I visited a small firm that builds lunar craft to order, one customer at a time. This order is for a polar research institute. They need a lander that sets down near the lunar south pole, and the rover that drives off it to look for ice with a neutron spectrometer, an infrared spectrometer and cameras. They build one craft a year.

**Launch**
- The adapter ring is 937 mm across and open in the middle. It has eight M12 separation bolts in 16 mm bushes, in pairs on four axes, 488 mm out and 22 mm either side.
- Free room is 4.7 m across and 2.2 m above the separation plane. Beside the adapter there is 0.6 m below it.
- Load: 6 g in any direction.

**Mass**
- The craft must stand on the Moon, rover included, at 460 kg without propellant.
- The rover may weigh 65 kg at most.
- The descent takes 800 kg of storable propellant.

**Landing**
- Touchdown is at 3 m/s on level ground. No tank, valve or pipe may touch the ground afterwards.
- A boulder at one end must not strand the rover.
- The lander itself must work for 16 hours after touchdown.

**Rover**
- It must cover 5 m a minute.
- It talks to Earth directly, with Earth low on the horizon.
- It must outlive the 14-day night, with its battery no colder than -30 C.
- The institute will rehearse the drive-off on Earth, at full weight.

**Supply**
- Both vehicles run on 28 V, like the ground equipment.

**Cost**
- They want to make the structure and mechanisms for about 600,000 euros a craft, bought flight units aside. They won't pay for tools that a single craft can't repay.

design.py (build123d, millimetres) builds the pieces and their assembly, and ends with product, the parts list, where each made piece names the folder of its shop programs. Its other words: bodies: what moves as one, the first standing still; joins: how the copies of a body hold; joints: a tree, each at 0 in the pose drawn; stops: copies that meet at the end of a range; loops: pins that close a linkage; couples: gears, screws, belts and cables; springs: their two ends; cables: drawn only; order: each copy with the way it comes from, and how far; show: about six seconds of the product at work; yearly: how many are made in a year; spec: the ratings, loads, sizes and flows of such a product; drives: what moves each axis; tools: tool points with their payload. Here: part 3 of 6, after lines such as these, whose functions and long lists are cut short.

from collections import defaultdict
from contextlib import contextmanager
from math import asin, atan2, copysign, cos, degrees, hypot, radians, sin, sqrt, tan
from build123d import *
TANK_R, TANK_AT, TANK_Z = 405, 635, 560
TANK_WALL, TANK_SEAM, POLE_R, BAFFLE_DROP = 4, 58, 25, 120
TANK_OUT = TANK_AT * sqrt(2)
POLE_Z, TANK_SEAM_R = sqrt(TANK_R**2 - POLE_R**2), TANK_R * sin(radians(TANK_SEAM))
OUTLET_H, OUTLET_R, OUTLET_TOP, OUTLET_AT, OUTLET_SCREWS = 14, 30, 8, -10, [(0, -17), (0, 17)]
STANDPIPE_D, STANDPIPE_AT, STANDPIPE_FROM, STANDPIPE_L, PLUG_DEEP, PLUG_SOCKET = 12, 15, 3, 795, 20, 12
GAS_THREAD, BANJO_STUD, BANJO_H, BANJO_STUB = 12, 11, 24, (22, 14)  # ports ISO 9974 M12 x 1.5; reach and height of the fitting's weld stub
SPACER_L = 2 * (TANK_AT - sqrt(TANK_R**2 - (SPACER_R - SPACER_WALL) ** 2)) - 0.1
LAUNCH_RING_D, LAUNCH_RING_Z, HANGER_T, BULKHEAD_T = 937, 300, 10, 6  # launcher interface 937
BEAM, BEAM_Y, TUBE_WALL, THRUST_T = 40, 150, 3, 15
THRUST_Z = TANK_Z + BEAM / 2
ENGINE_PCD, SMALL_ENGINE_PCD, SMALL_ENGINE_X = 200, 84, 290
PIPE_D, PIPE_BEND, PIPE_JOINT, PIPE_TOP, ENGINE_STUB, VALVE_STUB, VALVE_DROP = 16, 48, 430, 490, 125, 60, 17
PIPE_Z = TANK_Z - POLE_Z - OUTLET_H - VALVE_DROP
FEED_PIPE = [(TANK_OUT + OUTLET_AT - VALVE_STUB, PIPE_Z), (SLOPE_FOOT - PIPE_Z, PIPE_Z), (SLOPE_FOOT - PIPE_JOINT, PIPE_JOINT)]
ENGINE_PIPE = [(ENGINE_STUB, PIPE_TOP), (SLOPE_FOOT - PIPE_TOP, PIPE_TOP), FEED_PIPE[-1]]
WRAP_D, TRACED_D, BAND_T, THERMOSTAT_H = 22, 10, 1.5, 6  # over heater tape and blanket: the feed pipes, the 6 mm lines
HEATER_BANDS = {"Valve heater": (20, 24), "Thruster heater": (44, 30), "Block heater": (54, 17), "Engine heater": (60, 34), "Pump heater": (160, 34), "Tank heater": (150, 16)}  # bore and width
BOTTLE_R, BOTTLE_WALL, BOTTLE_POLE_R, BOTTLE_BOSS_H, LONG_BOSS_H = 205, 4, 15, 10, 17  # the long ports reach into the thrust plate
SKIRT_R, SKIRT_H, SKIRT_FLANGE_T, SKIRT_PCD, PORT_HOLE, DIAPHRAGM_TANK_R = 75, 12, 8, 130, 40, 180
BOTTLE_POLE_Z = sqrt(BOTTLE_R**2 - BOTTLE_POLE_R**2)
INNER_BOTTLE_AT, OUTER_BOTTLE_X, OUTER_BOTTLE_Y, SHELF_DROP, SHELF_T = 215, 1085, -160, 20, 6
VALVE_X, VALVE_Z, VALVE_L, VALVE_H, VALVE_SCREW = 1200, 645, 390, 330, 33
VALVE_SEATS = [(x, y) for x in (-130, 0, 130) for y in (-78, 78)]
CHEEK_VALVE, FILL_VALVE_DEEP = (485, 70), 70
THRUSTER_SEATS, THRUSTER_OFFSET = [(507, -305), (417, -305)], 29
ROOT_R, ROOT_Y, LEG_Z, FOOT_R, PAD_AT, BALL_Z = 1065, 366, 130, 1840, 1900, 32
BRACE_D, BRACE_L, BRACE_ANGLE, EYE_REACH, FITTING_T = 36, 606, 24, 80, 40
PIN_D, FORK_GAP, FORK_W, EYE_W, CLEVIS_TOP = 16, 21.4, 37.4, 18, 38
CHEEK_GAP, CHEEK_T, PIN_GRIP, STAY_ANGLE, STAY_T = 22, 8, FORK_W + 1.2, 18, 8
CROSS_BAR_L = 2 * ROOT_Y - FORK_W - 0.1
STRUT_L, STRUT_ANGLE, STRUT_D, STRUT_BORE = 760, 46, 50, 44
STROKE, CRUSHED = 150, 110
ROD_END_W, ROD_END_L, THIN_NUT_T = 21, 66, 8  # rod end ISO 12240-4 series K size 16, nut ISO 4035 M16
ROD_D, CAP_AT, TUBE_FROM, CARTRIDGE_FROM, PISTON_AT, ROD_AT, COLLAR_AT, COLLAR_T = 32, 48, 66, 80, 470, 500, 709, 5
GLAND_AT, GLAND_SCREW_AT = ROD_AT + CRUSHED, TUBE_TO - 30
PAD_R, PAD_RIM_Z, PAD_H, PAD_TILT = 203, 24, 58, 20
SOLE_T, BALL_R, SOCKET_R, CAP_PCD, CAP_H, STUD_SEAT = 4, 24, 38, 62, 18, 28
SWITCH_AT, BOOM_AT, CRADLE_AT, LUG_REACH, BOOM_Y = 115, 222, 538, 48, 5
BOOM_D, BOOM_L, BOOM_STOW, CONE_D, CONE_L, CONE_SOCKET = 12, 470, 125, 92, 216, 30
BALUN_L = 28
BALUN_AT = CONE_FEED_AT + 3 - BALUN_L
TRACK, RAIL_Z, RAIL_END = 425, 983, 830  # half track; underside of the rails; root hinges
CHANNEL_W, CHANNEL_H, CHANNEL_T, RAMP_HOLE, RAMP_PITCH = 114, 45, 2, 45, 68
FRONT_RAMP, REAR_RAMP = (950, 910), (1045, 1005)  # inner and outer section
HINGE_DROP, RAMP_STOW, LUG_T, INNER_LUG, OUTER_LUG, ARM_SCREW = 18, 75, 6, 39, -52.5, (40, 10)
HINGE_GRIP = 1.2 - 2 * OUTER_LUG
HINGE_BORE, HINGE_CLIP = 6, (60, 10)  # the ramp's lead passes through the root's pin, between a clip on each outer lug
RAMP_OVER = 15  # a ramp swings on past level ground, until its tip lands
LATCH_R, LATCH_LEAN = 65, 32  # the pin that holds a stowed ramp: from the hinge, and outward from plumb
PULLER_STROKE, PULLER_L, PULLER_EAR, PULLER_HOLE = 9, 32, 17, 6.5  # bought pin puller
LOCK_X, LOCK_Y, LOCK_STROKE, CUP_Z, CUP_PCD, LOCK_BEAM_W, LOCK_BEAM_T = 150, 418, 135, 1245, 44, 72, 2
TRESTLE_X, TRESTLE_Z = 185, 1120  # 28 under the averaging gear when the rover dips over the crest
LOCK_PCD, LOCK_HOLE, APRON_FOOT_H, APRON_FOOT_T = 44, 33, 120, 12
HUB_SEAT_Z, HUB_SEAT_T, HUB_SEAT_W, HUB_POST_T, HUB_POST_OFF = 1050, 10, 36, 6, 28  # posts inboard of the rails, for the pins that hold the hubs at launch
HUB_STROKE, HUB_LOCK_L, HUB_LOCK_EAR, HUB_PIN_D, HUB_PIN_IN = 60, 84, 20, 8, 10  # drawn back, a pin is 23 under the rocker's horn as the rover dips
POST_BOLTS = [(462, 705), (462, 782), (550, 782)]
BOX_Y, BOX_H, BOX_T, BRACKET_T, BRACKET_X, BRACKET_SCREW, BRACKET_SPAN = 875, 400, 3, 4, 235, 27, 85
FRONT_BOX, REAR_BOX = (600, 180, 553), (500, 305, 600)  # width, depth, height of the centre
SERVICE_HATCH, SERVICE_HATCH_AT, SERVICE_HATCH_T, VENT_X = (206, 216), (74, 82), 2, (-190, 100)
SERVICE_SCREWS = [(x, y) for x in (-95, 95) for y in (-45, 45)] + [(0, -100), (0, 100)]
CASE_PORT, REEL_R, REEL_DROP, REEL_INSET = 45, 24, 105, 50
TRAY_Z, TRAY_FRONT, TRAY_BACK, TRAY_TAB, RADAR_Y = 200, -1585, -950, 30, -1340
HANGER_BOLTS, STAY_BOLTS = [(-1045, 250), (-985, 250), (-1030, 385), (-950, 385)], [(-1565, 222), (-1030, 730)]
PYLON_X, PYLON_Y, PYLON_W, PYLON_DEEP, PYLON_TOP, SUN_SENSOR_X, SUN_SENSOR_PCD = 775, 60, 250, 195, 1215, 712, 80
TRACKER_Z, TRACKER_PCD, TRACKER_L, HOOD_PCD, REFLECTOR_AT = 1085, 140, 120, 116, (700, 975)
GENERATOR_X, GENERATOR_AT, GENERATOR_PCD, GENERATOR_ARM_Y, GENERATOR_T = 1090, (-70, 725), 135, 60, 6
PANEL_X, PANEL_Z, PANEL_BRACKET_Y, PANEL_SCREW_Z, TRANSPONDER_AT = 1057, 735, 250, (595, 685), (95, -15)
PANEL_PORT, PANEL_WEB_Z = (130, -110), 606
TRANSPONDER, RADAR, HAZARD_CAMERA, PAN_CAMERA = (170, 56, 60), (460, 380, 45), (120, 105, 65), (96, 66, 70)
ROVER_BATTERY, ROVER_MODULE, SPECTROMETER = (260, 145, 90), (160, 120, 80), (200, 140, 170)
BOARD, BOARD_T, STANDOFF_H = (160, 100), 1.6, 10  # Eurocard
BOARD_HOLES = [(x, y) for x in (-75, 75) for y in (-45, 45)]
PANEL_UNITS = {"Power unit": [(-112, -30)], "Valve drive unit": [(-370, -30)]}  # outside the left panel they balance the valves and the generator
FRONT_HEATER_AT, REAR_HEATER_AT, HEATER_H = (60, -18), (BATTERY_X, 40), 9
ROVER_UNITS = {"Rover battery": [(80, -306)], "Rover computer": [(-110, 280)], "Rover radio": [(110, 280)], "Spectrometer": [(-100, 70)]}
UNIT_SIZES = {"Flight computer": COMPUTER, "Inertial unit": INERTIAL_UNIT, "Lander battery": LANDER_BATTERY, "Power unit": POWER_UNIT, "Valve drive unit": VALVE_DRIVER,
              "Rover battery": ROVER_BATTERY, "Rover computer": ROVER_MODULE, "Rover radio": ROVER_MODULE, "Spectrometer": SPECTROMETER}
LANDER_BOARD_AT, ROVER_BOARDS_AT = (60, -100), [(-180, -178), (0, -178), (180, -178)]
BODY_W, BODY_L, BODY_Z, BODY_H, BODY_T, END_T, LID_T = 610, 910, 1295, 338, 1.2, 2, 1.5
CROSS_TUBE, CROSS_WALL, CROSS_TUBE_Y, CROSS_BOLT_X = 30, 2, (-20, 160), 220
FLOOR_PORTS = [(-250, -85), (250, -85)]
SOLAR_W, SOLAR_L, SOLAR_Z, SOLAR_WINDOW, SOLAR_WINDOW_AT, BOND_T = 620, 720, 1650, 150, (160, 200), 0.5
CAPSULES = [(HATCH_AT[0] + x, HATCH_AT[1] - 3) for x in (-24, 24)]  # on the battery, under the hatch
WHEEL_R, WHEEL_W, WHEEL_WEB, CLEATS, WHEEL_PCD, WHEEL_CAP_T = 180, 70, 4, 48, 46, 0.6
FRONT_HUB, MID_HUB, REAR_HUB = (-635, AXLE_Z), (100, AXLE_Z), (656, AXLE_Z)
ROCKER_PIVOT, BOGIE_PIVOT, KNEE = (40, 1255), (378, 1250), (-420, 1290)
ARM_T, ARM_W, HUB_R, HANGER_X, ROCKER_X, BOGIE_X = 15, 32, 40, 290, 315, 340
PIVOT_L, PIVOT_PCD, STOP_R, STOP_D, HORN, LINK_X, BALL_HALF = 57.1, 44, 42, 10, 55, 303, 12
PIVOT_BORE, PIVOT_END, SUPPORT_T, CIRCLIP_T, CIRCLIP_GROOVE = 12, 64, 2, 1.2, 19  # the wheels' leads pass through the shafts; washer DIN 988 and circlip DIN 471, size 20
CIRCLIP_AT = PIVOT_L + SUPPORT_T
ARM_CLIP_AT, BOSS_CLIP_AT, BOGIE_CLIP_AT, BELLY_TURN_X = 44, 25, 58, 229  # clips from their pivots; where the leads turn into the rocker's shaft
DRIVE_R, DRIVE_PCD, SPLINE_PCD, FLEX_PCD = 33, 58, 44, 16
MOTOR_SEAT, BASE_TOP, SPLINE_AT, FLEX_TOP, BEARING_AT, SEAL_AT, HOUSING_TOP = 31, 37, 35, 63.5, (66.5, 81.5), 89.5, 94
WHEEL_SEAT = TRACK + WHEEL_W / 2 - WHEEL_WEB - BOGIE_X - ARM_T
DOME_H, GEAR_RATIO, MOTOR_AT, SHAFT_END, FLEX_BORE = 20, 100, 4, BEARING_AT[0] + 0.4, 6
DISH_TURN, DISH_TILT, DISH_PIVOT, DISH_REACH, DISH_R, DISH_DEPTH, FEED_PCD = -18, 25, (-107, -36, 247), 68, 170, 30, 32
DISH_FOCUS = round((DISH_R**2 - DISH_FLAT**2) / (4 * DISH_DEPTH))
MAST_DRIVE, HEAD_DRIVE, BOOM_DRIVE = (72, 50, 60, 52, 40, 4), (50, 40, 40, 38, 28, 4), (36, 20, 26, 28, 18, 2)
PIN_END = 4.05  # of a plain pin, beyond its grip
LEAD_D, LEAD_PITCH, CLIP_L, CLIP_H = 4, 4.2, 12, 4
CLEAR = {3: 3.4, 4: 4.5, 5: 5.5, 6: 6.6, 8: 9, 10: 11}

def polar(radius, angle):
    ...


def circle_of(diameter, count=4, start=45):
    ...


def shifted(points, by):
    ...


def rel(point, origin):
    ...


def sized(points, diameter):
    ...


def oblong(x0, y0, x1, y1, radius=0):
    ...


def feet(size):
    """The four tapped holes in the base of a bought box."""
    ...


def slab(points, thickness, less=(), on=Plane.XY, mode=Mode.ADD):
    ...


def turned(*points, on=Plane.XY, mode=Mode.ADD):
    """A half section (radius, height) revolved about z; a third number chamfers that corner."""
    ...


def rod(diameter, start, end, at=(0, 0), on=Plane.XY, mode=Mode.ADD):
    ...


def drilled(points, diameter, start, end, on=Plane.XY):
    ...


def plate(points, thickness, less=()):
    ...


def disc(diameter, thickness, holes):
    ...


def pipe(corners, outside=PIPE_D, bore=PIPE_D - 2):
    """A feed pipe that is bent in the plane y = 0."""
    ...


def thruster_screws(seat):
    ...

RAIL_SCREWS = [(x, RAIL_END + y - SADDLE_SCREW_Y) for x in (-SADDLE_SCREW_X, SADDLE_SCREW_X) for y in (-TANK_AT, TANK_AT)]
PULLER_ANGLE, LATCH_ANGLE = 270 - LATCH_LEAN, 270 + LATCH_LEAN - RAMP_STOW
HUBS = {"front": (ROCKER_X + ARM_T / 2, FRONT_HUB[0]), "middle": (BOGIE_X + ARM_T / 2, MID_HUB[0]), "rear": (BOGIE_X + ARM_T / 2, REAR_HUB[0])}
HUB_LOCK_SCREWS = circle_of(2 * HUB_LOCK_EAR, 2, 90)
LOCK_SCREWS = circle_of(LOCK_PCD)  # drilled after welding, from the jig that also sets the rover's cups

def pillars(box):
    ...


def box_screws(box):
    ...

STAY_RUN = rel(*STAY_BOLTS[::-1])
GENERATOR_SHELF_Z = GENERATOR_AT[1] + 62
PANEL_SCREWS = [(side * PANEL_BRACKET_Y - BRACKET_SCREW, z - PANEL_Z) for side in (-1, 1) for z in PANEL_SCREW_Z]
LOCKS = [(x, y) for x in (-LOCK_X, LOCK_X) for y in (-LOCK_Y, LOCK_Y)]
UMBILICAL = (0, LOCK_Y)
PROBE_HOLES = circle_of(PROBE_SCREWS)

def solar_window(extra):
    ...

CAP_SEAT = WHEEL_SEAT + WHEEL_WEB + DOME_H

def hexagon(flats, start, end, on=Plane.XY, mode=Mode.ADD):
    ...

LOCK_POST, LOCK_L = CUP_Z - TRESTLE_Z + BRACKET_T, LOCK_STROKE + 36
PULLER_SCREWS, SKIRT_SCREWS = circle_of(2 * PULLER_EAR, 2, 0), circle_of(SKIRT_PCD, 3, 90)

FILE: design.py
def make_main_engine():
    """z = 0 bears under the thrust plate."""
    feed = PIPE_TOP - THRUST_Z
    with BuildPart() as part:
        turned((0, 190), (50, 190, 10), (50, 140), (80, 140, 15), (80, 0), (115, 0), (115, -16), (70, -16), (70, feed + 22), (95, feed + 22, 10), (95, feed - 22, 10), (60, feed - 22),
               (60, -150), (34, -190), (75, -250), (120, -330), (150, -410), (147, -410), (117, -330), (72, -250), (28, -190), (52, -148), (52, -30), (0, -30))
        for angle in range(45, 360, 90):
            stub = Plane(Rot(0, 0, angle) * Plane.YZ.location)
            rod(PIPE_D, 90, ENGINE_STUB, (0, feed), stub)
            drilled([(0, feed)], PIPE_D - 2, 80, ENGINE_STUB, stub)
        drilled(circle_of(ENGINE_PCD, 4, 0), 8, -16, 0)
    return part.part


def make_landing_engine():
    with BuildPart() as part:
        turned((0, 90), (30, 90, 6), (30, 0), (50, 0), (50, -12), (28, -12), (28, -110), (13, -140), (45, -220), (65, -300), (63, -300), (43, -220), (10, -140), (24, -108), (24, -20), (0, -20))
        drilled(circle_of(SMALL_ENGINE_PCD), 6, -12, 0)
    return part.part


def make_diaphragm_tank():
    with BuildPart() as part:
        with Locations((0, 0, DIAPHRAGM_TANK_R + 20)):
            Sphere(DIAPHRAGM_TANK_R)
        rod(2 * SKIRT_R, 0, 40)
        rod(24, 2 * DIAPHRAGM_TANK_R, 2 * DIAPHRAGM_TANK_R + 32)
        drilled(SKIRT_SCREWS, 6, 0, 12)
    return part.part


def make_outlet_valve():  # its flange aims the stub at the engine
    with BuildPart() as part:
        turned((0, 10), (7.95, 10, 0.5), (7.95, 0), (11, 0), (11, -VALVE_DROP - 12, 2), (0, -VALVE_DROP - 12))
        slab(oblong(-11.5, -23, 11.5, 23, 8), 5, sized(OUTLET_SCREWS, CLEAR[5]), Plane.XY.offset(-5))
        rod(20, -42, 0, (0, -VALVE_DROP), Plane.YZ)
        rod(PIPE_D, -VALVE_STUB, -42, (0, -VALVE_DROP), Plane.YZ)
        drilled([(0, -VALVE_DROP)], PIPE_D - 2, -VALVE_STUB, 0, Plane.YZ)
        drilled([(0, 0)], 11, -VALVE_DROP, 10)
    return part.part


def make_banjo_fitting():  # z = 0 seals on the port's face
    reach, height = BANJO_STUB
    with BuildPart() as part:
        turned((0, -BANJO_STUD), (GAS_THREAD / 2, -BANJO_STUD), (GAS_THREAD / 2, 0), (9, 0), (9, BANJO_H - 5), (0, BANJO_H - 5))
        hexagon(17, BANJO_H - 5, BANJO_H)
        rod(6, 0, reach, (0, height), Plane.YZ)
        drilled([(0, height)], 4, 0, reach, Plane.YZ)
        drilled([(0, 0)], 6, -BANJO_STUD, height + 3)
    return part.part


def make_fill_valve():  # its weld stub passes through its seat, and its capped mouth hangs below
    with BuildPart() as part:
        turned((0, -45), (8, -45, 1), (8, -20), (6, -20), (6, 6), (3, 6), (3, 20), (0, 20))
        hexagon(19, -20, -4)
        slab(oblong(-PULLER_EAR - 5, -11, PULLER_EAR + 5, 11, 7), 4, sized(PULLER_SCREWS, CLEAR[4]), Plane.XY.offset(-4))
    return part.part


def make_band_heater(name):  # the thermostat stands on its +x side
    bore, width = HEATER_BANDS[name]
    with BuildPart() as part:
        rod(bore + 2 * BAND_T, -width / 2, width / 2)
        rod(12, 0, bore / 2 + BAND_T + THERMOSTAT_H, on=Plane.YZ)
        drilled([(0, 0)], bore + 0.04, -width / 2, width / 2)
    return part.part


def make_pipe_wrap():
    return pipe(FEED_PIPE[:2] + ENGINE_PIPE[1::-1], WRAP_D, PIPE_D + 0.04)


def make_gas_valve():
    with BuildPart() as part:
        turned((0, -90), (25, -90, 5), (25, 0), (40, 0), (40, 5), (23, 5), (23, 20, 4), (0, 20))
        hexagon(24, 20, 34)
        rod(14, -36, 36, (0, 13), Plane.YZ)
        drilled([(0, -VALVE_SCREW), (0, VALVE_SCREW)], CLEAR[4], 0, 5)
    return part.part

def thruster(top, neck, mouth, radius):
    """A valve can and a nozzle along y, on a pad that takes two screws."""
    upright = Plane((0, 0, THRUSTER_OFFSET), x_dir=(1, 0, 0), z_dir=(0, 1, 0))
    slab(oblong(-24, -18, 24, 18, 4), THRUSTER_OFFSET)
    turned((0, top), (12, top), (12, top - 25), (radius, top - 30), (radius, neck + 15), (9, neck), (mouth[0], mouth[1]), (mouth[0] - 2, mouth[1]), (5, neck - 2), (0, neck - 2), on=upright)
    drilled(thruster_screws((0, 0)), 5, 0, 12)


def make_thruster_block():
    with BuildPart() as part:
        thruster(95, -95, (24, -139), 27)
        for side in (-1, 1):
            turned((0, 0), (10, 0), (10, 14), (42, 50), (39, 50), (6, 16), (0, 16), on=Plane((0, 76, THRUSTER_OFFSET), z_dir=(0, 0, side)))
            rod(32, -85, -38, (side * 36, -THRUSTER_OFFSET), Plane((0, 0, 0), x_dir=(1, 0, 0), z_dir=(0, 1, 0)))
    return part.part


def make_thruster():
    with BuildPart() as part:
        thruster(112, -34, (28, -80), 22)
    return part.part


def make_touchdown_switch():
    with BuildPart() as part:
        slab(oblong(-20, -36, 20, 36, 12), 48)
        rod(22, 20, 36, (0, 24), Plane.YZ)
        drilled(circle_of(BOOM_DRIVE[2], 2, 90), 4, 0, 9)
    return part.part


def make_star_tracker():
    with BuildPart() as part:
        turned((0, 0), (98, 0, 3), (98, 25), (90, 25), (90, 50), (105, 55), (105, TRACKER_L, 4), (50, TRACKER_L), (45, TRACKER_L - 20), (0, TRACKER_L - 14))
        drilled(circle_of(TRACKER_PCD), 5, 0, 12)
        drilled(circle_of(HOOD_PCD), 4, TRACKER_L - 9, TRACKER_L)
    return part.part


def make_sun_sensor():
    with BuildPart() as part:
        turned((0, 0), (62, 0), (62, 12), (55, 12), (55, 50), (64, 54), (64, 72, 8), (36, 72), (30, 62), (0, 62))
        drilled(circle_of(SUN_SENSOR_PCD), 4, 0, 9)
    return part.part


def make_laser_reflector():
    with BuildPart() as part:
        with Locations((0, 0, 24)):
            Sphere(34)
        rod(80, -12, 0, mode=Mode.SUBTRACT)
        drilled([(0, 0)], 6, 0, 12)
    return part.part


def make_lanyard_reel():
    with BuildPart() as part:
        turned((0, 0), (REEL_R, 0), (REEL_R, 20, 3), (0, 20))
        drilled([(0, 0)], 5, 0, 12)
    return part.part


def make_isotope_generator():
    with BuildPart() as part:
        turned((0, -275), (50, -275, 8), (50, 0), (82, 0), (82, 10, 2), (52, 10), (52, 44, 16), (0, 44))
        drilled(circle_of(GENERATOR_PCD), CLEAR[5], 0, 10)
    return part.part


def make_isotope_heater():  # a long socket key screws it in
    with BuildPart() as part:
        turned((0, -7), (2.5, -7), (2.5, 0), (20, 0, 0.5), (20, 60, 3), (0, 60))
        hexagon(6, 54, 60, mode=Mode.SUBTRACT)
    return part.part


def make_balun():
    return disc(3.9, BALUN_L, [])


def make_box_heater():
    with BuildPart() as part:
        slab(oblong(-60, -20, 60, 20, 3), 1)
        rod(16, 1, HEATER_H)
    return part.part


def make_rest_pad():
    return disc(12, 5, [])


def unit(size, lenses=()):
    """A bought box with four M4 holes in its base, and a keyed socket or lenses on its top."""
    width, length, height = size
    with BuildPart() as part:
        slab(oblong(-width / 2, -length / 2, width / 2, length / 2, 4), height)
        drilled(feet(size), 4, 0, 9)
        for x in lenses:
            turned((0, height), (20, height), (22, height + 15), (18, height + 15), (15, height + 6), (0, height + 8), on=Plane((x, 0, 0)))
        if not lenses:
            slab([(-22, -7, 2), (22, -7, 2), (19, 7, 2), (-19, 7, 2)], 8, on=Plane.XY.offset(height))
    return part.part


def make_unit(name):
    return unit(UNIT_SIZES[name])


CAPSULE_SEATS = [rel(at, ROVER_UNITS["Rover battery"][0]) for at in CAPSULES]


def make_rover_battery():  # two tapped pads in its cover take the isotope heaters
    with BuildPart() as part:
        add(unit(ROVER_BATTERY))
        drilled(CAPSULE_SEATS, 5, ROVER_BATTERY[2] - 9, ROVER_BATTERY[2])
    return part.part


def make_transponder():
    return unit(TRANSPONDER)


def make_doppler_radar():
    return unit(RADAR, (-150, 0, 150))


def make_hazard_camera():
    return unit(HAZARD_CAMERA, (-30, 30))


def make_panoramic_camera():
    return unit(PAN_CAMERA, (-23, 23))


def make_infrared_probe():
    with BuildPart() as part:
        slab(oblong(-45, -40, 45, 40, 6), 40)
        turned((0, -60), (60, -60, 8), (60, 62, 10), (34, 62), (34, 78), (26, 78), (24, 60), (0, 60), on=Plane((0, 0, 62), z_dir=(-1, 0, 0)))
        drilled(PROBE_HOLES, 4, 0, 9)
    return part.part


def cell_layer(thickness):
    return plate(oblong(8 - SOLAR_W / 2, 6, SOLAR_W / 2 - 8, SOLAR_L - 6), thickness, [solar_window(4)])


def make_cell_bond():
    return cell_layer(BOND_T)


def make_solar_cells():
    return cell_layer(1)


def make_dish_feed():  # its splash plate stands at the focus
    with BuildPart() as part:
        turned((0, 0), (23, 0), (23, 9), (8, 12), (6, DISH_FOCUS - 4), (10, DISH_FOCUS), (10, DISH_FOCUS + 4), (0, DISH_FOCUS + 4))
        drilled(circle_of(FEED_PCD), 4, 0, 8)
    return part.part


# ---------------------------------------------------------------- where each copy goes, in the order of assembly

PLACES, BODIES, JOINS, JOINTS, LOOPS, COUPLES, DRIVES, STOPS, SPRINGS, FASTENERS = defaultdict(list), defaultdict(list), [], [], [], [], [], [], [], {}
ORDER, RAMP_ROOTS, RELEASES = [], [], {}
UP, DOWN = (0, 0, 1), (0, 0, -1)
FLIP, UPRIGHT, ACROSS = Rot(180, 0, 0), Plane.XZ.location, Plane.YZ.location
LEGS, SIDES = [Rot(0, 0, 45 + 90 * k) for k in range(4)], [Rot(0, 0, 90 * k) for k in range(4)]
RIGHT, REAR, LEFT, FRONT = SIDES
_open = [(ORDER, "lander")]


def frame(origin, z, x):
    return Plane(origin, x_dir=x, z_dir=z).location


def spot(place, *point):
    return [round(v, 3) for v in (place * Pos(*point)).position]


def along(place, *vector):
    return [round(v, 6) for v in (place * Pos(*(vector or UP))).position - place.position]


def way_in(way, travel, then):
    return {"path": [[travel * v for v in way], *then]} if then else {"from": way, "travel": travel}


def put(name, *places, way=None, travel=300, then=(), body=None, on=(), how="weld", with_last=False, in_place=False):
    """One step of the assembly: copies of a piece come from way (their own +z if left out) and are joined to on. then: further moves outward."""
    steps, current = _open[-1]
    names = [f"{name}-{len(PLACES[name]) + k + 1}" for k in range(len(places))]
    PLACES[name] += places
    BODIES[body or current] += names
    JOINS.extend([copy, other, how] for copy in names for other in ([on] if isinstance(on, str) else on))
    if with_last:
        steps[-1]["put"] += names
    elif in_place:
        steps.append({"put": names[:], "in_place": "wound"})
    else:
        steps.append({"put": names[:], **(way_in(way or along(places[0]), travel, then) if steps else {})})
    return names[0] if len(names) == 1 else names


@contextmanager
def group(name, way, travel=300, body=None, then=(), **more):
    """What is put inside is built aside, and then comes from way."""
    steps, current = _open[-1]
    _open.append(([], body or current))
    yield
    inside, _ = _open.pop()
    first = not steps
    steps += [{"group": name, "steps": inside}, {"put": ["@" + name], **({} if first else way_in(way, travel, then)), **more}]


def seats(place, points, z=0, flipped=False):
    return [place * Pos(x, y, z) * (FLIP if flipped else Location()) for x, y, *_ in points]


def screws(size, length, place, points, z=0, flipped=False, button=False, body=None, then=()):
    """Heads bear at height z of place; the shanks point to -z, or to +z if flipped."""
    name = f"{'Button' if button else 'Cap'} screw M{size}x{length}, thread lock"
    FASTENERS[name] = f"{'ISO7380' if button else 'ISO4762'} M{size}x{length}"
    return put(name, *seats(place, points, z, flipped), travel=length + 2, then=then, body=body)


def bolts(size, length, place, points, head, nut, then=(), button=False):
    screws(size, length, place, points, head, head < nut, button)
    put(f"Lock nut M{size}", *seats(place, points, nut, head > nut), travel=40 if then else 15, then=then)


def pin(name, place, grip, groove, clips, body=None):
    """clips: the heights of its E-clips."""
    copy = put(name, place, travel=grip + 10, body=body)
    put(f"E-clip {groove}", *[place * Pos(0, 0, z) for z in clips], way=along(place, -1, 0, 0), travel=groove + 6, body=body)
    return copy


def grommets(hole, wall, *places):
    for place in places:
        put(f"Grommet {hole}x{wall:g}", place, travel=wall + 4)


def cable_bush(place, on, body=None, travel=16):
    put("Cable bush", place, travel=travel, body=body, on=on, how="press")


def cable_clip(leads, place, on):
    put(f"Cable clip {leads}x{LEAD_D}", place, travel=20, on=on, how="glue")  # epoxy, on a spot that is masked from the paint


def joint(name, kind, on, moves, place, axis=UP, **more):
    JOINTS.append({"name": name, "type": kind, "on": on, "moves": moves, "at": spot(place), "axis": along(place, *axis), **more})


def drive(name, by, rated, peak, speed, brake=True):
    # Ramps, booms and locks run once and one way, by a spring that the controller lets go; brake is their latch, or a motor's detent torque
    DRIVES.append({"joint": name, "by": by, "rated": rated, "peak": peak, "speed": speed, "brake": brake})


def actuator(name, place, moving, output_place=None, way=None):
    return [put(name, place, way=way, travel=40), put(name + " output", output_place or place, body=moving, with_last=True)]


def pin_puller(name, seat, on, locked=False, **more):
    """Its pin points along the seat's z, and is drawn out if locked."""
    pair = [put("Pin puller", seat, way=along(seat, *DOWN), travel=25), put("Puller pin", seat * Pos(0, 0, PULLER_STROKE * locked), body=name, with_last=True)]
    joint(name, "slide", on, name, seat, DOWN if locked else UP, range=[0, PULLER_STROKE], **more)
    drive(name, pair, 100, 100, 100)
    return pair[1]


def mount_units(units, place, wall, screw=10):
    for name, points in units.items():
        for point in points:
            put(name, place * Pos(*point, wall))
            screws(4, screw, place * Pos(*point), feet(UNIT_SIZES[name]), flipped=True)


def mount_board(place, sheet, standoff="Standoff", height=STANDOFF_H):
    put(standoff, *seats(place, BOARD_HOLES), way=along(place, *DOWN), travel=height + 10, on=sheet, how="press")
    put("Driver board", place * Pos(0, 0, height))
    screws(3, 8, place, BOARD_HOLES, height + BOARD_T)


def cone_antenna(place, stick):
    with group(f"cone {len(PLACES['Cone antenna']) + 1}", along(place)):
        cone = put("Cone antenna", place)
        put("Balun", place * Pos(0, 0, BALUN_AT), way=along(place, *DOWN), on=cone, how="glue")
    JOINS.append([cone, stick, "glue"])


def tank(k, way):
    centre = LEGS[k] * Pos(TANK_OUT, 0, TANK_Z)
    with group(f"tank {k + 1}", way):
        bottom = put("Tank dome", centre)
        lower = put("Tank belt", centre, on=bottom)
        put("Slosh baffle", centre * Pos(0, 0, -BAFFLE_DROP), on=lower)
        outlet = put("Tank outlet", centre * Pos(0, 0, -POLE_Z), way=DOWN, on=bottom)
        put("Standpipe", centre * Pos(STANDPIPE_AT, 0, STANDPIPE_FROM - POLE_Z), on=outlet)
        upper = put("Tank belt", centre * FLIP, way=UP, travel=450, on=lower)
        top = put("Tank dome", centre * FLIP, way=UP, on=upper)
        put("Tank plug", centre * Pos(0, 0, POLE_Z), on=top)
    return [bottom, lower, upper, top]


def spacer(side, way):
    place = side * frame((TANK_AT, SPACER_L / 2, TANK_Z), (0, -1, 0), (-1, 0, 0))
    with group(f"spacer {len(PLACES['Tank spacer']) + 1}", way):
        shell = put("Tank spacer", place)
        put("Spacer bulkhead", place * Pos(0, 0, (SPACER_L - BULKHEAD_T) / 2), on=shell)
    return shell


def tank_ring():
    shells, spacers = {0: tank(0, UP)}, {}
    spacers[1] = spacer(REAR, (-1, 0, 0))
    shells[1] = tank(1, (-1, 0, 0))
    spacers[0], spacers[2] = spacer(RIGHT, (0, -1, 0)), spacer(LEFT, (0, -1, 0))
    with group("front tanks", (0, -1, 0)):
        shells[3] = tank(3, UP)
        spacers[3] = spacer(FRONT, (-1, 0, 0))
        shells[2] = tank(2, (-1, 0, 0))
    JOINS.extend([spacers[k], shell, "weld"] for k in range(4) for shell in shells[k][1:3] + shells[(k - 1) % 4][1:3])
    return shells, spacers


SHELLS, SPACERS = tank_ring()


def bottle(name, seat, way, travel=300, then=(), port="Bottle port"):
    """seat: the face that its skirt bears on; the bottle stands along its +z."""
    centre = seat * Pos(0, 0, SKIRT_H + BOTTLE_POLE_Z)
    with group(f"{name} {len(PLACES[name]) // 2 + 1}".lower(), way, travel, then=then):
        lower = put(name, centre)
        put(port, centre * FLIP * Pos(0, 0, BOTTLE_POLE_Z), on=lower)
        put("Bottle skirt", seat, way=along(seat, *DOWN), on=lower)
        upper = put(name, centre * FLIP, way=along(seat), on=lower)
        put("Bottle plug", centre * Pos(0, 0, BOTTLE_POLE_Z), on=upper)


def thrust_frame():
    beams = put("Thrust beam", Pos(0, -BEAM_Y, TANK_Z), Pos(0, BEAM_Y, TANK_Z), on=[SPACERS[0], SPACERS[2]])
    put("Thrust plate", Pos(0, 0, THRUST_Z), on=beams)
    hangers = [put("Ring hanger", side * Pos(TANK_AT, HANGER_T / 2, TANK_Z) * UPRIGHT, way=DOWN, on=SPACERS[k]) for k, side in enumerate(SIDES)]
    return hangers, put("Launcher ring", Pos(0, 0, LAUNCH_RING_Z), way=DOWN, on=hangers)


def leg_fittings(k):
    leg, (bottom, lower, upper, _), out = LEGS[k], SHELLS[k], along(LEGS[k], 1, 0, 0)
    centre = leg * Pos(TANK_OUT, 0, TANK_Z)
    put("Strut cheek", *[centre * Pos(0, y) * UPRIGHT for y in (-CHEEK_GAP / 2, CHEEK_GAP / 2 + CHEEK_T)], way=out, on=upper)
    arm = centre * Pos(0, -THRUSTER_OFFSET) * UPRIGHT
    put("Thruster arm", arm, way=out, on=bottom)
    clevises = []
    for side in (-1, 1):
        turn = degrees(atan2(side * ROOT_Y, ROOT_R - TANK_OUT))
        bracket = put("Brace bracket", centre * Rot(0, 0, turn) * Pos(0, 5) * UPRIGHT, way=DOWN, on=[lower, bottom])
        clevises.append(put("Clevis", leg * Pos(ROOT_R, side * ROOT_Y, LEG_Z), way=DOWN, on=bracket))
        run, rise = polar(1, STAY_ANGLE)
        stay = leg * frame((ROOT_R, side * ROOT_Y, LEG_Z), (-side * rise, 0, -side * run), (-run, 0, rise))
        put("Brace stay", stay * Pos(0, 0, -STAY_T / 2), way=DOWN, on=[clevises[-1], RING_HANGERS[(k + (side > 0)) % 4]])
    put("Cross bar", leg * Pos(ROOT_R, CROSS_BAR_L / 2, LEG_Z + CLEVIS_TOP - 12) * UPRIGHT, way=DOWN, on=clevises)


def bracket(name, place, way, spacer_copy, reach, screw_heights):
    with group(f"{name} {len(PLACES[name]) + 1}".lower(), way):
        copy = put(name, place)
        put("Clinch nut M6", *[place * frame((reach - BRACKET_T, z, BRACKET_SCREW), (-1, 0, 0), (0, 1, 0)) for z in screw_heights], travel=10, on=copy, how="press")
    JOINS.append([copy, spacer_copy, "weld"])
    return copy


PYLON = frame((PYLON_X, 0, TANK_Z), (-1, 0, 0), (0, -1, 0))
PYLONS = {k: Pos(0, PYLON_Y) * SIDES[k] for k in (0, 2)}
VALVE_FACE = frame((VALVE_X, -TANK_AT, VALVE_Z), (1, 0, 0), (0, 1, 0))
VALVE_CHEEK = Pos(TANK_AT, -TANK_AT - VALVE_L / 2, TANK_Z) * UPRIGHT
REAR_CHEEK = Pos(0, VALVE_L + 4) * VALVE_CHEEK
REGULATOR, FILL_VALVE = REAR_CHEEK * Pos(*CHEEK_VALVE) * FLIP, Pos(VALVE_X - FILL_VALVE_DEEP, -TANK_AT, VALVE_Z - VALVE_H / 2)


def deck_and_brackets():
    for k, side in ((0, RIGHT), (2, LEFT)):
        for y, shell in ((TANK_AT, SHELLS[k][3]), (-TANK_AT, SHELLS[(k - 1) % 4][3])):
            put("Rail saddle", side * Pos(TANK_AT, y, TANK_Z) * UPRIGHT, way=UP, on=shell)
        under = SPACERS[(k - 1) % 4]
        trestles = put("Trestle", *[side * Pos(x, -TANK_AT, TANK_Z) * ACROSS for x in (-TRESTLE_X - BRACKET_T, TRESTLE_X)], way=UP, on=under)
        blocks = [put("Apron foot", side * Pos(x, -TANK_AT, TANK_Z) * ACROSS, way=UP, travel=600, on=[trestle, under])
                  for x, trestle in zip((-TRESTLE_X, TRESTLE_X - APRON_FOOT_T), trestles)]
        put("Lock bridge", side * Pos(0, -LOCK_Y, TRESTLE_Z) * FLIP, way=UP, travel=600, on=trestles + blocks)
        put("Post lug", hub_post_plane(1 - k, MID_HUB[0] + HUB_POST_OFF + HUB_POST_T), way=UP, on=SPACERS[k])
        put("Bottle shelf", side * Pos(TANK_AT, OUTER_BOTTLE_Y, TANK_Z - SHELF_DROP) * FLIP, way=along(side, 1, 0, 0), on=SPACERS[k])
        pylon = put("Pylon", PYLONS[k] * PYLON, way=UP, on=SPACERS[k])
        put("Pylon lid", PYLONS[k] * Pos(PYLON_X, 0, PYLON_TOP) * Rot(0, 0, 180), on=pylon)
        for s in (-1, 1):
            bracket("Box bracket", SIDES[k + 1] * frame((TANK_AT, s * BRACKET_X, TANK_Z), (0, -s, 0), (1, 0, 0)), along(SIDES[k + 1], 1, 0, 0),
                    SPACERS[k + 1], BOX_Y - TANK_AT, (-BRACKET_SPAN, BRACKET_SPAN))
    blades = [bracket("Panel bracket", LEFT * Pos(TANK_AT, y, TANK_Z) * UPRIGHT, (-1, 0, 0), SPACERS[2], PANEL_X - TANK_AT, [z - TANK_Z for z in PANEL_SCREW_Z])
              for y in (-PANEL_BRACKET_Y, PANEL_BRACKET_Y)]
    put("Panel web", LEFT * Pos(TANK_AT, -BRACKET_T / 2, PANEL_WEB_Z), on=[*blades, SPACERS[2]])
    corner = Pos(PYLON_X, GENERATOR_ARM_Y, GENERATOR_SHELF_Z)
    arm = put("Generator arm", corner * UPRIGHT, way=(1, 0, 0), on=["Pylon-1", SPACERS[0]])
    stay = put("Generator stay", Pos(TANK_AT, GENERATOR_AT[0] + GENERATOR_T, TANK_Z) * UPRIGHT, way=(1, 0, 0), on=SPACERS[0])
    shelf = put("Generator shelf", corner, way=(1, 0, 0), on=[arm, "Pylon-1"])
    put("Generator plate", Pos(GENERATOR_X) * ACROSS, on=[arm, stay, shelf])
    cheeks = put("Valve cheek", VALVE_CHEEK, REAR_CHEEK, way=(1, 0, 0), on=SHELLS[3][1:3])
    put("Valve frame", VALVE_FACE * Rot(0, 180, 0), way=(1, 0, 0), on=cheeks)


def banjo(port, angle, travel=BANJO_STUD + 2, then=()):
    """On the face of a port that looks along -z, with its stub at an angle."""
    put("Banjo fitting", port * Rot(0, 0, angle) * FLIP, travel=travel, then=then)


def propulsion():
    under = Pos(0, 0, THRUST_Z)
    with group("main engine", DOWN, 650):
        engine = put("Main engine", under)
        pipes = [put("Engine pipe", leg, way=along(leg, 1, 0, 0), on=engine) for leg in LEGS]  # orbital welds
    screws(8, 30, under, circle_of(ENGINE_PCD, 4, 0), THRUST_T)
    for side in (-1, 1):
        put("Landing engine", under * Pos(side * SMALL_ENGINE_X), way=DOWN)
        screws(6, 25, under * Pos(side * SMALL_ENGINE_X), circle_of(SMALL_ENGINE_PCD), THRUST_T)
    for side in (RIGHT, LEFT):
        seat = side * under * Pos(INNER_BOTTLE_AT, INNER_BOTTLE_AT, THRUST_T)
        bottle("Inner bottle shell", seat, UP, 38, [along(side, 0, -90, 0), (0, 0, 700)], "Long bottle port")
        screws(6, 25, seat, SKIRT_SCREWS, -THRUST_T, flipped=True)
        banjo(seat * Pos(0, 0, SKIRT_H - LONG_BOSS_H), 45, 35, [along(side, -10, 70, 0), (0, 0, -700)])
    for side in (RIGHT, LEFT):
        seat = side * under * Pos(-INNER_BOTTLE_AT, INNER_BOTTLE_AT, THRUST_T)
        put("Diaphragm tank", seat, travel=30, then=[along(side, 0, -25, 0), (0, 0, 700)])
        screws(6, 25, seat, SKIRT_SCREWS, -THRUST_T, flipped=True)
    for leg, upper in zip(LEGS, pipes):
        outlet = leg * Pos(TANK_OUT + OUTLET_AT, 0, PIPE_Z + VALVE_DROP)
        banjo(leg * Pos(TANK_OUT + STANDPIPE_AT, 0, PIPE_Z + VALVE_DROP), 270)
        lower = put("Feed pipe", leg, way=along(leg, 1, 0, -1), travel=500, on=upper)
        put("Outlet valve", outlet, way=DOWN, travel=40, on=lower)
        screws(5, 16, outlet, OUTLET_SCREWS, -5, flipped=True)
        face = leg * frame((TANK_OUT, -THRUSTER_OFFSET, TANK_Z), (0, 1, 0), (-1, 0, 0))
        for name, (x, z) in zip(("Thruster block", "Thruster"), THRUSTER_SEATS):
            put(name, face * Pos(-x, z), travel=120)
            screws(5, 16, face, thruster_screws((-x, z)), -6, flipped=True)
    for side in (RIGHT, LEFT):
        seat = side * Pos(OUTER_BOTTLE_X, OUTER_BOTTLE_Y, TANK_Z - SHELF_DROP - SHELF_T) * Rot(0, 0, 90) * FLIP
        bottle("Outer bottle shell", seat, along(side, 1, 0, -0.3))
        screws(6, 16, seat, SKIRT_SCREWS, -SHELF_T, flipped=True)
        banjo(seat * Pos(0, 0, SKIRT_H - BOTTLE_BOSS_H), 270, 45, [along(side, 400, 0, 0)])
    for k, seat in enumerate([*seats(VALVE_CHEEK, [CHEEK_VALVE], 4), REGULATOR, *seats(VALVE_FACE, VALVE_SEATS)]):
        put("Gas valve" if k < 6 else "Check valve", seat, travel=100)
        screws(4, 10, seat, [(0, -VALVE_SCREW), (0, VALVE_SCREW)], 5)
    put("Fill valve", FILL_VALVE, way=DOWN, travel=30)
    screws(4, 8, FILL_VALVE, PULLER_SCREWS, -4, flipped=True)


def heaters():
    """Each is wound round what it warms, and bonded to it."""
    def band(name, place, host):
        put(name, place, on=f"{host}-{len(PLACES[name]) + 1}", how="glue", in_place=True)

    (block_x, z), (single_x, _) = shifted(THRUSTER_SEATS, (TANK_OUT, TANK_Z))
    for k, leg in enumerate(LEGS):
        put("Pipe wrap", leg, on=[f"Feed pipe-{k + 1}", f"Engine pipe-{k + 1}"], how="glue", in_place=True)
        band("Valve heater", leg * frame((TANK_OUT + OUTLET_AT - 28, 0, PIPE_Z), (1, 0, 0), (0, -1, 0)), "Outlet valve")
        band("Thruster heater", leg * Pos(single_x, 0, z + 65) * Rot(0, 0, 270), "Thruster")
        band("Block heater", leg * Pos(block_x, 0, z - 28) * Rot(0, 0, 180), "Thruster block")
    band("Pump heater", FRONT * Pos(0, 0, THRUST_Z + 38), "Main engine")
    for side, leg in ((LEFT, LEGS[1]), (RIGHT, LEGS[3])):
        band("Engine heater", side * Pos(SMALL_ENGINE_X, 0, THRUST_Z + 38), "Landing engine")
        band("Tank heater", leg * Pos(INNER_BOTTLE_AT * sqrt(2), 0, THRUST_Z + THRUST_T + 11) * Rot(0, 0, 90), "Diaphragm tank")


def box_frame(side, box):
    return side * frame((BOX_Y, 0, box[2]), (1, 0, 0), (0, 1, 0))


def equipment_box(name, side, box, units, heater, cover):
    place = box_frame(side, box)
    with group(f"{name.lower()} box", along(place)):
        sheet = put(f"{name} case", place)
        grommets(30, BOX_T, *[place * frame((0, s * BOX_H / 2, CASE_PORT), (0, s, 0), UP) for s in (-1, 1)])
        for s in (-1, 1):
            reel = place * frame((s * box[0] / 2, -REEL_DROP, box[1] - REEL_INSET), (s, 0, 0), UP)
            put("Lanyard reel", reel, travel=30)
            screws(5, 12, reel, [(0, 0)], -BOX_T, flipped=True, then=[along(reel, 0, 0, -30), along(place, 0, 0, 150)])
        if box is FRONT_BOX:
            mount_board(place * Pos(*LANDER_BOARD_AT), sheet)
            radar_tray()
        put("Box heater", place * Pos(*heater, BOX_T), on=sheet, how="glue")
        put(f"{name} pillar", *seats(place, pillars(box), BOX_T))
        screws(5, 12, place, pillars(box), flipped=True)
        mount_units(units, place, BOX_T)
    screws(6, 12, place, box_screws(box), BOX_T)
    put(f"{name} cover", place * Pos(0, 0, box[1]))
    screws(5, cover + 8 + cover % 2, place, pillars(box), box[1] + cover)
    if box is FRONT_BOX:
        put("Service hatch", place * Pos(0, 0, box[1] + cover), travel=20)
        screws(4, 8, place * Pos(*SERVICE_HATCH_AT), SERVICE_SCREWS, box[1] + cover + SERVICE_HATCH_T, button=True)


def radar_tray():
    half = FRONT_BOX[0] / 2
    faces = [(side, Pos(side * half) * ACROSS) for side in (-1, 1)]
    for side, face in faces:
        put("Tray hanger", face * Pos(0, 0, 2 * side - 2), way=(side, 0, 0))
        bolts(5, 16, face, HANGER_BOLTS[2:], 4 * side, -BOX_T * side)
    with group("radar", DOWN):
        tray = put("Radar tray", Pos(0, 0, TRAY_Z))
        put("Tray rib", Pos(0, 0, TRAY_Z + 2), on=tray)
        put("Doppler radar", Pos(0, RADAR_Y, TRAY_Z) * FLIP)
        screws(4, 10, Pos(0, RADAR_Y, TRAY_Z), feet(RADAR), 2)
    for side, face in faces:
        bolts(5, 16, face, HANGER_BOLTS[:2], 4 * side, -2 * side)
        put("Tray stay", face * Pos(*STAY_BOLTS[0], 2 * side - 2) * Rot(0, 0, degrees(atan2(*STAY_RUN[::-1]))), way=(side, 0, 0))
        bolts(5, 16, face, STAY_BOLTS[:1], 4 * side, -2 * side)
        bolts(5, 16, face, STAY_BOLTS[1:], 4 * side, -BOX_T * side)


TRACKER = Pos(PYLON_X, 0, TRACKER_Z) * ACROSS
SIDE_PANEL = LEFT * Pos(PANEL_X, 0, PANEL_Z) * ACROSS
GENERATOR = Pos(GENERATOR_X + GENERATOR_T, *GENERATOR_AT) * ACROSS


def pylon_instruments():
    for side in PYLONS.values():
        with group(f"star tracker {len(PLACES['Star tracker']) + 1}", along(side, 1, 0, 0)):
            put("Star tracker", side * TRACKER)
            put("Tracker hood", side * TRACKER * Pos(0, 0, TRACKER_L))
            screws(4, 12, side * TRACKER, circle_of(HOOD_PCD), TRACKER_L + 6)
        screws(5, 12, side * TRACKER, circle_of(TRACKER_PCD), -3, flipped=True, then=[along(side, -250, 0, 0), (0, 0, 300)])
        top = side * Pos(SUN_SENSOR_X, 0, PYLON_TOP)
        put("Sun sensor", top * Pos(0, 0, 3))
        screws(4, 10, top, circle_of(SUN_SENSOR_PCD), flipped=True, then=[along(side, -250, 0, 0), (0, 0, 300)])
        wall = side * Pos(REFLECTOR_AT[0], -PYLON_W / 2, REFLECTOR_AT[1]) * UPRIGHT
        put("Laser reflector", wall, travel=60)
        screws(6, 12, wall, [(0, 0)], -3, flipped=True, then=[along(side, -250, 0, 0), (0, 0, 300)])


def outer_equipment():
    put("Isotope generator", GENERATOR)
    screws(5, 16, GENERATOR, circle_of(GENERATOR_PCD), 10)
    with group("side panel", (-1, 0, 0)):
        put("Side panel", SIDE_PANEL)
        put("Transponder", SIDE_PANEL * Pos(*TRANSPONDER_AT) * FLIP)
        screws(4, 10, SIDE_PANEL * Pos(*TRANSPONDER_AT), feet(TRANSPONDER), 3)
        grommets(30, 3, SIDE_PANEL * Pos(*PANEL_PORT, 3))
        mount_units(PANEL_UNITS, SIDE_PANEL, 3)
    screws(6, 12, SIDE_PANEL, PANEL_SCREWS, 3)


def withdrawing(name, pieces, seat, stroke, force, travel, then):
    """A unit under a seat, whose pin a spring draws down."""
    pair = [put(pieces[0], seat, way=DOWN, travel=travel, then=then), put(pieces[1], seat, body=name, with_last=True)]
    joint(name, "slide", "lander", name, seat, DOWN, range=[0, stroke])
    drive(name, pair, force, force, 100)
    RELEASES[name] = stroke


def rover_locks():
    units = [(f"lock {k + 1}", ("Release lock", "Release pin"), at, 500) for k, at in enumerate(LOCKS)] + [("umbilical", ("Umbilical retractor", "Umbilical plug"), UMBILICAL, 100)]
    for name, pieces, (x, y), force in units:
        seat = Pos(x, y, TRESTLE_Z - BRACKET_T)
        withdrawing(name, pieces, seat, LOCK_STROKE, force, LOCK_POST + 60, [(0, -y / 2, 0), (0, 0, 600)])
        screws(4, 12, seat, LOCK_SCREWS, BRACKET_T)


def hub_post_plane(side, y):
    """The plane of a post on one side, whose thickness lies from y toward +y."""
    return Pos(0, y + HUB_POST_T * (side > 0)) * Rot(0, 0, 90 - 90 * side) * UPRIGHT


def hub_lock(axle, side, toward=1, on=(), way=UP):
    """A post with its seat and lock; toward: the side of the hub on which the post stands, along y."""
    x, y = HUBS[axle]
    seat = Pos(side * x, y, HUB_SEAT_Z) * Rot(0, 0, 90 - 90 * toward)
    post = put(f"{axle.title()} hub post", hub_post_plane(side, y + toward * HUB_POST_OFF - HUB_POST_T * (toward < 0)), way=way, on=on)
    put("Hub seat", seat, on=post)
    withdrawing(f"{axle} {'right' if side > 0 else 'left'} hub lock", ("Hub lock", "Hub pin"), seat, HUB_STROKE, 200, 90, [(-side * 80, 0, 0), (0, 0, 400)])
    screws(4, 12, seat, HUB_LOCK_SCREWS, -4, flipped=True)


def hub_locks():
    for side, front, rear in ((1, 3, 0), (-1, 2, 1)):
        hub_lock("front", side, side, SHELLS[front][3])
        hub_lock("rear", side, on=SHELLS[rear][3])
        with group(f"middle hub post {len(PLACES['Middle hub post']) + 1}", UP, 500):
            hub_lock("middle", side)
        face = hub_post_plane(side, MID_HUB[0] + HUB_POST_OFF)
        bolts(5, 20, face, POST_BOLTS, HUB_POST_T * (side > 0), HUB_POST_T * (side > 0) - 2 * side * HUB_POST_T)


STRUT = frame((FOOT_R, 0, LEG_Z), (-cos(radians(STRUT_ANGLE)), 0, sin(radians(STRUT_ANGLE))), (sin(radians(STRUT_ANGLE)), 0, cos(radians(STRUT_ANGLE))))
LUG = Pos(0, -STRUT_D / 2) * UPRIGHT
BOOM = Pos(*spot(STRUT, LUG_REACH, BOOM_Y, BOOM_AT))
BOOM_LEGS = (0, 2)


def rod_end(eye, face, body):
    """A rod end, locked by its nut against a face so far from its eye."""
    with group(f"rod end {len(PLACES['Rod end']) + 1}", along(eye, *DOWN), 40, body):
        put("Rod end", eye)
        put("Thin nut M16", eye * Pos(0, 0, face - THIN_NUT_T), travel=40)


def strut(k):
    n, place = k + 1, LEGS[k] * STRUT
    lugs = [place * Pos(0, 0, height) * LUG for height in (SWITCH_AT, BOOM_AT)[:2 if k in BOOM_LEGS else 1]]
    faces = [lug * Pos(LUG_REACH) * FLIP for lug in lugs]
    barrel = put("Strut tube", place * Pos(0, 0, TUBE_FROM))
    put("Strut cap", place * Pos(0, 0, CAP_AT), way=along(place, *DOWN), on=barrel)
    put("Strut lug", *lugs, on=barrel)
    if k in BOOM_LEGS:
        put("Boom cradle", place * Pos(0, 0, CRADLE_AT), on=barrel, how="glue")
    rod_end(place, CAP_AT, f"strut {n}")
    cartridge = put("Crush cartridge", place * Pos(0, 0, CARTRIDGE_FROM), travel=600)
    with group(f"piston {n}", along(place), body=f"piston {n}"):
        put("Strut rod", place * Pos(0, 0, ROD_AT))
        piston = put("Strut piston", place * Pos(0, 0, PISTON_AT), way=along(place, *DOWN))
        screws(10, 30, place, [(0, 0)], ROD_AT - 12, flipped=True)
    gland = put("Strut gland", place * Pos(0, 0, GLAND_AT))
    for side in (-1, 1):
        screws(4, 8, place * frame((0, 0, GLAND_SCREW_AT), (0, side, 0), UP), [(0, 0)], STRUT_D / 2, button=True)
    collar = put("Stop collar", place * Pos(0, 0, COLLAR_AT), body=f"piston {n}")
    rod_end(place * Pos(0, 0, STRUT_L) * FLIP, STRUT_L - COLLAR_AT - COLLAR_T, f"piston {n}")
    put("Touchdown switch", faces[0])
    screws(4, 12, faces[0], circle_of(BOOM_DRIVE[2], 2, 90), -6, flipped=True)
    joint(f"stroke {n}", "slide", f"strut {n}", f"piston {n}", place * Pos(0, 0, GLAND_AT), DOWN, range=[-CRUSHED, STROKE - CRUSHED])  # below 0 it is in flight
    STOPS.extend([{"joint": f"stroke {n}", "at": -CRUSHED, "between": [piston, gland]}, {"joint": f"stroke {n}", "at": STROKE - CRUSHED, "between": [collar, gland]}])
    SPRINGS.append({"copy": cartridge, "from": [f"strut {n}", spot(place, 0, 0, CARTRIDGE_FROM)], "to": [f"piston {n}", spot(place, 0, 0, PISTON_AT)]})
    if k in BOOM_LEGS:
        boom(k, faces[1])

def boom(k, face):
    name, root = f"boom {k // 2 + 1}", LEGS[k] * BOOM
    knuckle, outward = root * frame((0, -10, 0), (0, 1, 0), (1, 0, 0)), root * ACROSS
    pair = actuator("Boom actuator", face, name, knuckle * Pos(0, 0, -BOOM_DRIVE[1]))
    screws(4, 12, face, circle_of(BOOM_DRIVE[2], 2, 90), -6, flipped=True)
    with group(name, along(face), body=name):
        root_piece = put("Boom knuckle", knuckle)
        stick = put("Boom", outward * Pos(0, 0, 30), on=root_piece, how="glue")
        cone_antenna(outward * Pos(0, 0, 30 + BOOM_L - CONE_SOCKET), stick)
    screws(4, 25, knuckle, circle_of(BOOM_DRIVE[4], 2, 90), 20, body=name)
    joint(name, "hinge", f"strut {k + 1}", name, root, (0, -1, 0), range=[0, BOOM_STOW])
    drive(name, pair, 3, 3, 30)


def leg(k):
    n, place = k + 1, LEGS[k]
    root, foot, ball, top = place * Pos(ROOT_R, 0, LEG_Z), place * Pos(FOOT_R, 0, LEG_Z), place * Pos(PAD_AT, 0, BALL_Z), place * STRUT * Pos(0, 0, STRUT_L)
    joint(f"swing {n}", "hinge", "lander", f"leg {n}", root, (0, -1, 0))
    joint(f"foot {n}", "hinge", f"leg {n}", f"strut {n}", foot, (0, -1, 0))
    joint(f"pad {n}", "ball", f"leg {n}", f"pad {n}", ball, range=[-PAD_TILT, PAD_TILT], after={f"stroke {n}": STROKE - CRUSHED})
    LOOPS.append({"between": [f"piston {n}", "lander"], "at": spot(top), "axis": along(place, 0, -1, 0)})
    with group(f"strut {n}", along(place, 1, 0, 0), body=f"strut {n}"):
        strut(k)
    leg_pin(top, 1)
    with group(f"leg {n}", DOWN, body=f"leg {n}"):
        yoke = put("Foot yoke", foot)
        for half in (Location(), FLIP):
            eye = root * half * Pos(0, ROOT_Y)
            line = eye * Rot(0, 0, -BRACE_ANGLE) * ACROSS
            brace = put("Brace", line * Pos(0, 0, EYE_REACH), way=along(line, *DOWN), on=yoke)
            put("Brace eye", eye, way=along(line, *DOWN), on=brace)
        locating, floating = BODIES[f"leg {n}"][2::2]
        for name, eye, y, side in (("Flanged leg bush", locating, ROOT_Y, 1), ("Flanged leg bush", locating, ROOT_Y, -1), ("Leg bush", floating, -ROOT_Y, -1)):
            put(name, root * frame((0, y + side * EYE_W / 2, 0), (0, side, 0), UP), travel=30, on=eye, how="press")
        with group(f"pad {n}", DOWN, body=f"pad {n}"):
            sole = put("Pad sole", place * Pos(PAD_AT))
            put("Pad socket", ball, on=sole)
            put("Pad top", place * Pos(PAD_AT, 0, PAD_H) * FLIP, way=UP, on=sole)
            put("Ball stud", ball, body=f"leg {n}")
            put("Socket cap", ball)
            screws(5, 30, ball, circle_of(CAP_PCD), CAP_H)
        screws(10, 25, foot, [(PAD_AT - FOOT_R, 0)], FITTING_T / 2)
    for side in (-1, 1):
        leg_pin(root * Pos(0, side * ROOT_Y), side)
    leg_pin(foot, 1, f"leg {n}")


def leg_pin(centre, side, body=None):
    pin("Leg pin", centre * frame((0, side * PIN_GRIP / 2, 0), (0, side, 0), (-1, 0, 0)), PIN_GRIP, 12, [-PIN_GRIP - 1.325], body)


def lugs(hinge, section, inner, outer):
    """The two lugs of the section that lies along +y of hinge."""
    lug = put(inner, hinge * Pos(INNER_LUG) * ACROSS, way=along(hinge, *DOWN), on=section)
    put("Lug filler", hinge * Pos(0, 0, HINGE_DROP - LUG_T), way=along(hinge, *DOWN), on=[section, lug])
    return hinge, put(outer, hinge * Pos(OUTER_LUG) * ACROSS, way=along(hinge, *DOWN), on=section)


def section(name, start, hinges):
    sheet = put(name, start * Pos(0, 0, HINGE_DROP))
    inner, outer = ["Latch lug" if "inner" in name else "Hinge lug", "Hinge lug"], "Puller lug" if name == "Rail" else "Bushed lug"
    for hinge, lug in [lugs(hinge, sheet, kind, outer) for hinge, kind in zip(hinges, inner)]:
        put("Hinge bush", hinge * Pos(OUTER_LUG + LUG_T) * ACROSS, travel=10, on=lug, how="press")
        if name == "Rail" or ("inner" in name and hinge is start):
            cable_clip(1, hinge * Pos(OUTER_LUG, *HINGE_CLIP) * ACROSS * FLIP, lug)


def ramp_hinge(name, hinge, on, piece, far_hinges, axis, span, torque, speed, **more):
    back = hinge * Rot(0, 0, 180) if name.endswith("fold") else more.pop("back")
    pair = actuator("Hinge actuator", back * ACROSS, name, hinge * ACROSS, along(back, *DOWN))
    BODIES["lander"].remove(pair[0])
    BODIES[on].append(pair[0])
    screws(5, 16, back * ACROSS, [ARM_SCREW], INNER_LUG + LUG_T, body=on)
    with group(name, along(hinge, 0, 1, 0), body=name):
        section(piece, hinge, [hinge, *far_hinges])
    axle = pin("Hinge pin", hinge * ACROSS * Pos(0, 0, HINGE_GRIP / 2), HINGE_GRIP, 8, [0.025, -HINGE_GRIP - 1.025], on)
    if on == "lander":
        for end in (hinge, back):
            put("Hinge cable bush", end * ACROSS * Pos(0, 0, HINGE_GRIP / 2 + PIN_END), travel=12, on=axle, how="press")
    screws(5, 16, hinge * ACROSS, [ARM_SCREW], INNER_LUG + LUG_T, body=name)
    joint(name, "hinge", on, name, hinge, axis, range=span, **more)
    drive(name, pair, torque, torque, speed)


def ramp_slope(ramp):
    """The angle at which its tip lies on the ground."""
    return degrees(asin((RAIL_Z - HINGE_DROP) / hypot(sum(ramp), HINGE_DROP)) + atan2(HINGE_DROP, sum(ramp)))


def track(side_name, side):
    start, about = side * Pos(TRACK, -RAIL_END, RAIL_Z - HINGE_DROP), Rot(0, 0, 180)
    ends = [start, start * Pos(0, 2 * RAIL_END) * about]
    with group(f"{side_name} track", UP):
        section("Rail", start, ends)
        for back in ends:
            end, ramp = ("front", FRONT_RAMP) if back.position.Y < 0 else ("rear", REAR_RAMP)
            root, name = back * about * Rot(-ramp_slope(ramp), 0, 0), f"{end} {side_name} ramp"
            middle, stow = root * Pos(0, ramp[0]), round(ramp_slope(ramp) + RAMP_STOW, 1)
            RAMP_ROOTS.append((name, root, back, ramp[0]))
            ramp_hinge(name, root, "lander", f"{end.title()} inner ramp", [middle * about], (1, 0, 0), [-RAMP_OVER, stow], 30, 10, back=back)
            # The stowed outer section asks 17 N m at launch; the fold's actuator is the root's unit wound lower, with the same 30 N m latch
            ramp_hinge(name + " fold", middle, name, f"{end.title()} outer ramp", [], (-1, 0, 0), [0, 180], 8, 20, after={name: stow})
            seat = back * Pos(OUTER_LUG) * ACROSS * Rot(0, 0, PULLER_ANGLE) * Pos(LATCH_R)
            pin_puller(name + " lock", seat, "lander", after={name: stow})
            screws(4, 10, seat, PULLER_SCREWS, -4, flipped=True)
    bolts(5, 12, start, RAIL_SCREWS, HINGE_DROP + CHANNEL_T, HINGE_DROP - BRACKET_T, [along(side, -200, 0, 0), (0, 0, 300)], button=True)


def arm_face(side, x, point, outward=True):
    """On the plane x of one side, at point (y, z); z points outward or inward, x up."""
    return frame((side * x, *point), (side if outward else -side, 0, 0), UP)


OFF_DECK = {"rover.slide": 2200}
CREST = RAIL_END + (HINGE_DROP + CHANNEL_T + WHEEL_R) * tan(radians(ramp_slope(FRONT_RAMP) / 2))
ON_RAMP = round(CREST + REAR_HUB[0] + 0.1, 1)  # travel of the rover until all six wheels stand on the front ramps


def wheel(name, on, hub, screw_length):
    """A wheel with its drive, on the face hub."""
    rotor, inward = name + " motor", along(hub, *DOWN)
    with group(name, along(hub)):
        put("Drive base", hub)
        motor = [put("Gearmotor", hub, travel=40), put("Gearmotor shaft", hub, body=rotor, with_last=True)]
        wave = put("Wave generator", hub, body=rotor, on=motor[1], how="press")
        put("Circular spline", hub * Pos(0, 0, SPLINE_AT))
        screws(3, 16, hub, circle_of(SPLINE_PCD, 4, 0), SPLINE_AT + 6)
        with group(name + " output", along(hub)):
            housing = put("Drive housing", hub)
            inner = []
            for z, way in zip(BEARING_AT, (inward, along(hub))):
                if inner:
                    put("Bearing spacer", hub, body=name)
                put("Bearing outer ring", hub * Pos(0, 0, z), way=way, on=housing, how="press")
                inner.append(put("Bearing inner ring", hub * Pos(0, 0, z), body=name, with_last=True))
            put("Lip seal", hub * Pos(0, 0, SEAL_AT), on=housing, how="press")
            put("Wheel shaft", hub, body=name, on=inner, how="press")
            put("Preload washer", hub * Pos(0, 0, FLEX_TOP), way=inward, body=name)
            flex = put("Flexspline", hub, way=inward, body=name)
            screws(4, 16, hub, circle_of(FLEX_PCD), FLEX_TOP - 2.4, flipped=True, body=name)
            put("Wheel", hub * Pos(0, 0, WHEEL_SEAT + WHEEL_WEB) * FLIP, way=along(hub), body=name)
            screws(4, 10, hub, circle_of(WHEEL_PCD), WHEEL_SEAT + WHEEL_WEB, body=name)
            put("Wheel cap", hub * Pos(0, 0, CAP_SEAT) * FLIP, way=along(hub), body=name)
            screws(4, 8, hub, [(0, 0)], CAP_SEAT + WHEEL_CAP_T, button=True, body=name)
    screws(4, screw_length, hub, circle_of(DRIVE_PCD), -ARM_T - (BOGIE_X - ROCKER_X) * ("front" in name), flipped=True)
    axle = Pos(hub.position)
    joint(name, "hinge", on, name, axle, (1, 0, 0))
    joint(rotor, "hinge", on, rotor, axle, (1, 0, 0))
    COUPLES.append({"follows": rotor, "drive": name, "ratio": -GEAR_RATIO, "between": [wave, flex], "unit": True})
    drive(name, motor, 7, 20, 33)


def pivot_housing(place):
    housing = put("Pivot housing", place, travel=30)
    screws(5, 16, place, circle_of(PIVOT_PCD), 31, then=[along(place, 0, 0, 30), (0, 0, -100)])
    for seat in (place * Pos(0, 0, 10) * FLIP, place * Pos(0, 0, 55)):
        put("Pivot bush", seat, travel=20, on=housing, how="press")


def pivot_shaft(place):
    shaft = put("Pivot shaft", place)
    screws(5, 20, place, circle_of(PIVOT_PCD), -ARM_T, flipped=True)
    put("Pivot cable bush", place * Pos(0, 0, PIVOT_END), travel=16, on=shaft, how="press")
    return shaft


def pivot_end(place, body, shaft):
    put("Support washer", place * Pos(0, 0, PIVOT_L), travel=20, body=body)
    put("Circlip", place * Pos(0, 0, CIRCLIP_AT), travel=20, body=body, on=shaft, how="snap")


def arm_plate(side, x, point):
    return Pos(side * x - ARM_T * (side < 0), *point) * ACROSS


def belly_clip(side):
    """Under the front cross tube, on the line from the floor's port to the axis of the rocker."""
    port = FLOOR_PORTS[side > 0]
    x, y = rel((side * BELLY_TURN_X, ROCKER_PIVOT[0]), port)
    return frame((port[0] + x * (CROSS_TUBE_Y[0] - port[1]) / y, CROSS_TUBE_Y[0], BODY_Z - CROSS_TUBE), DOWN, (x, y, 0))
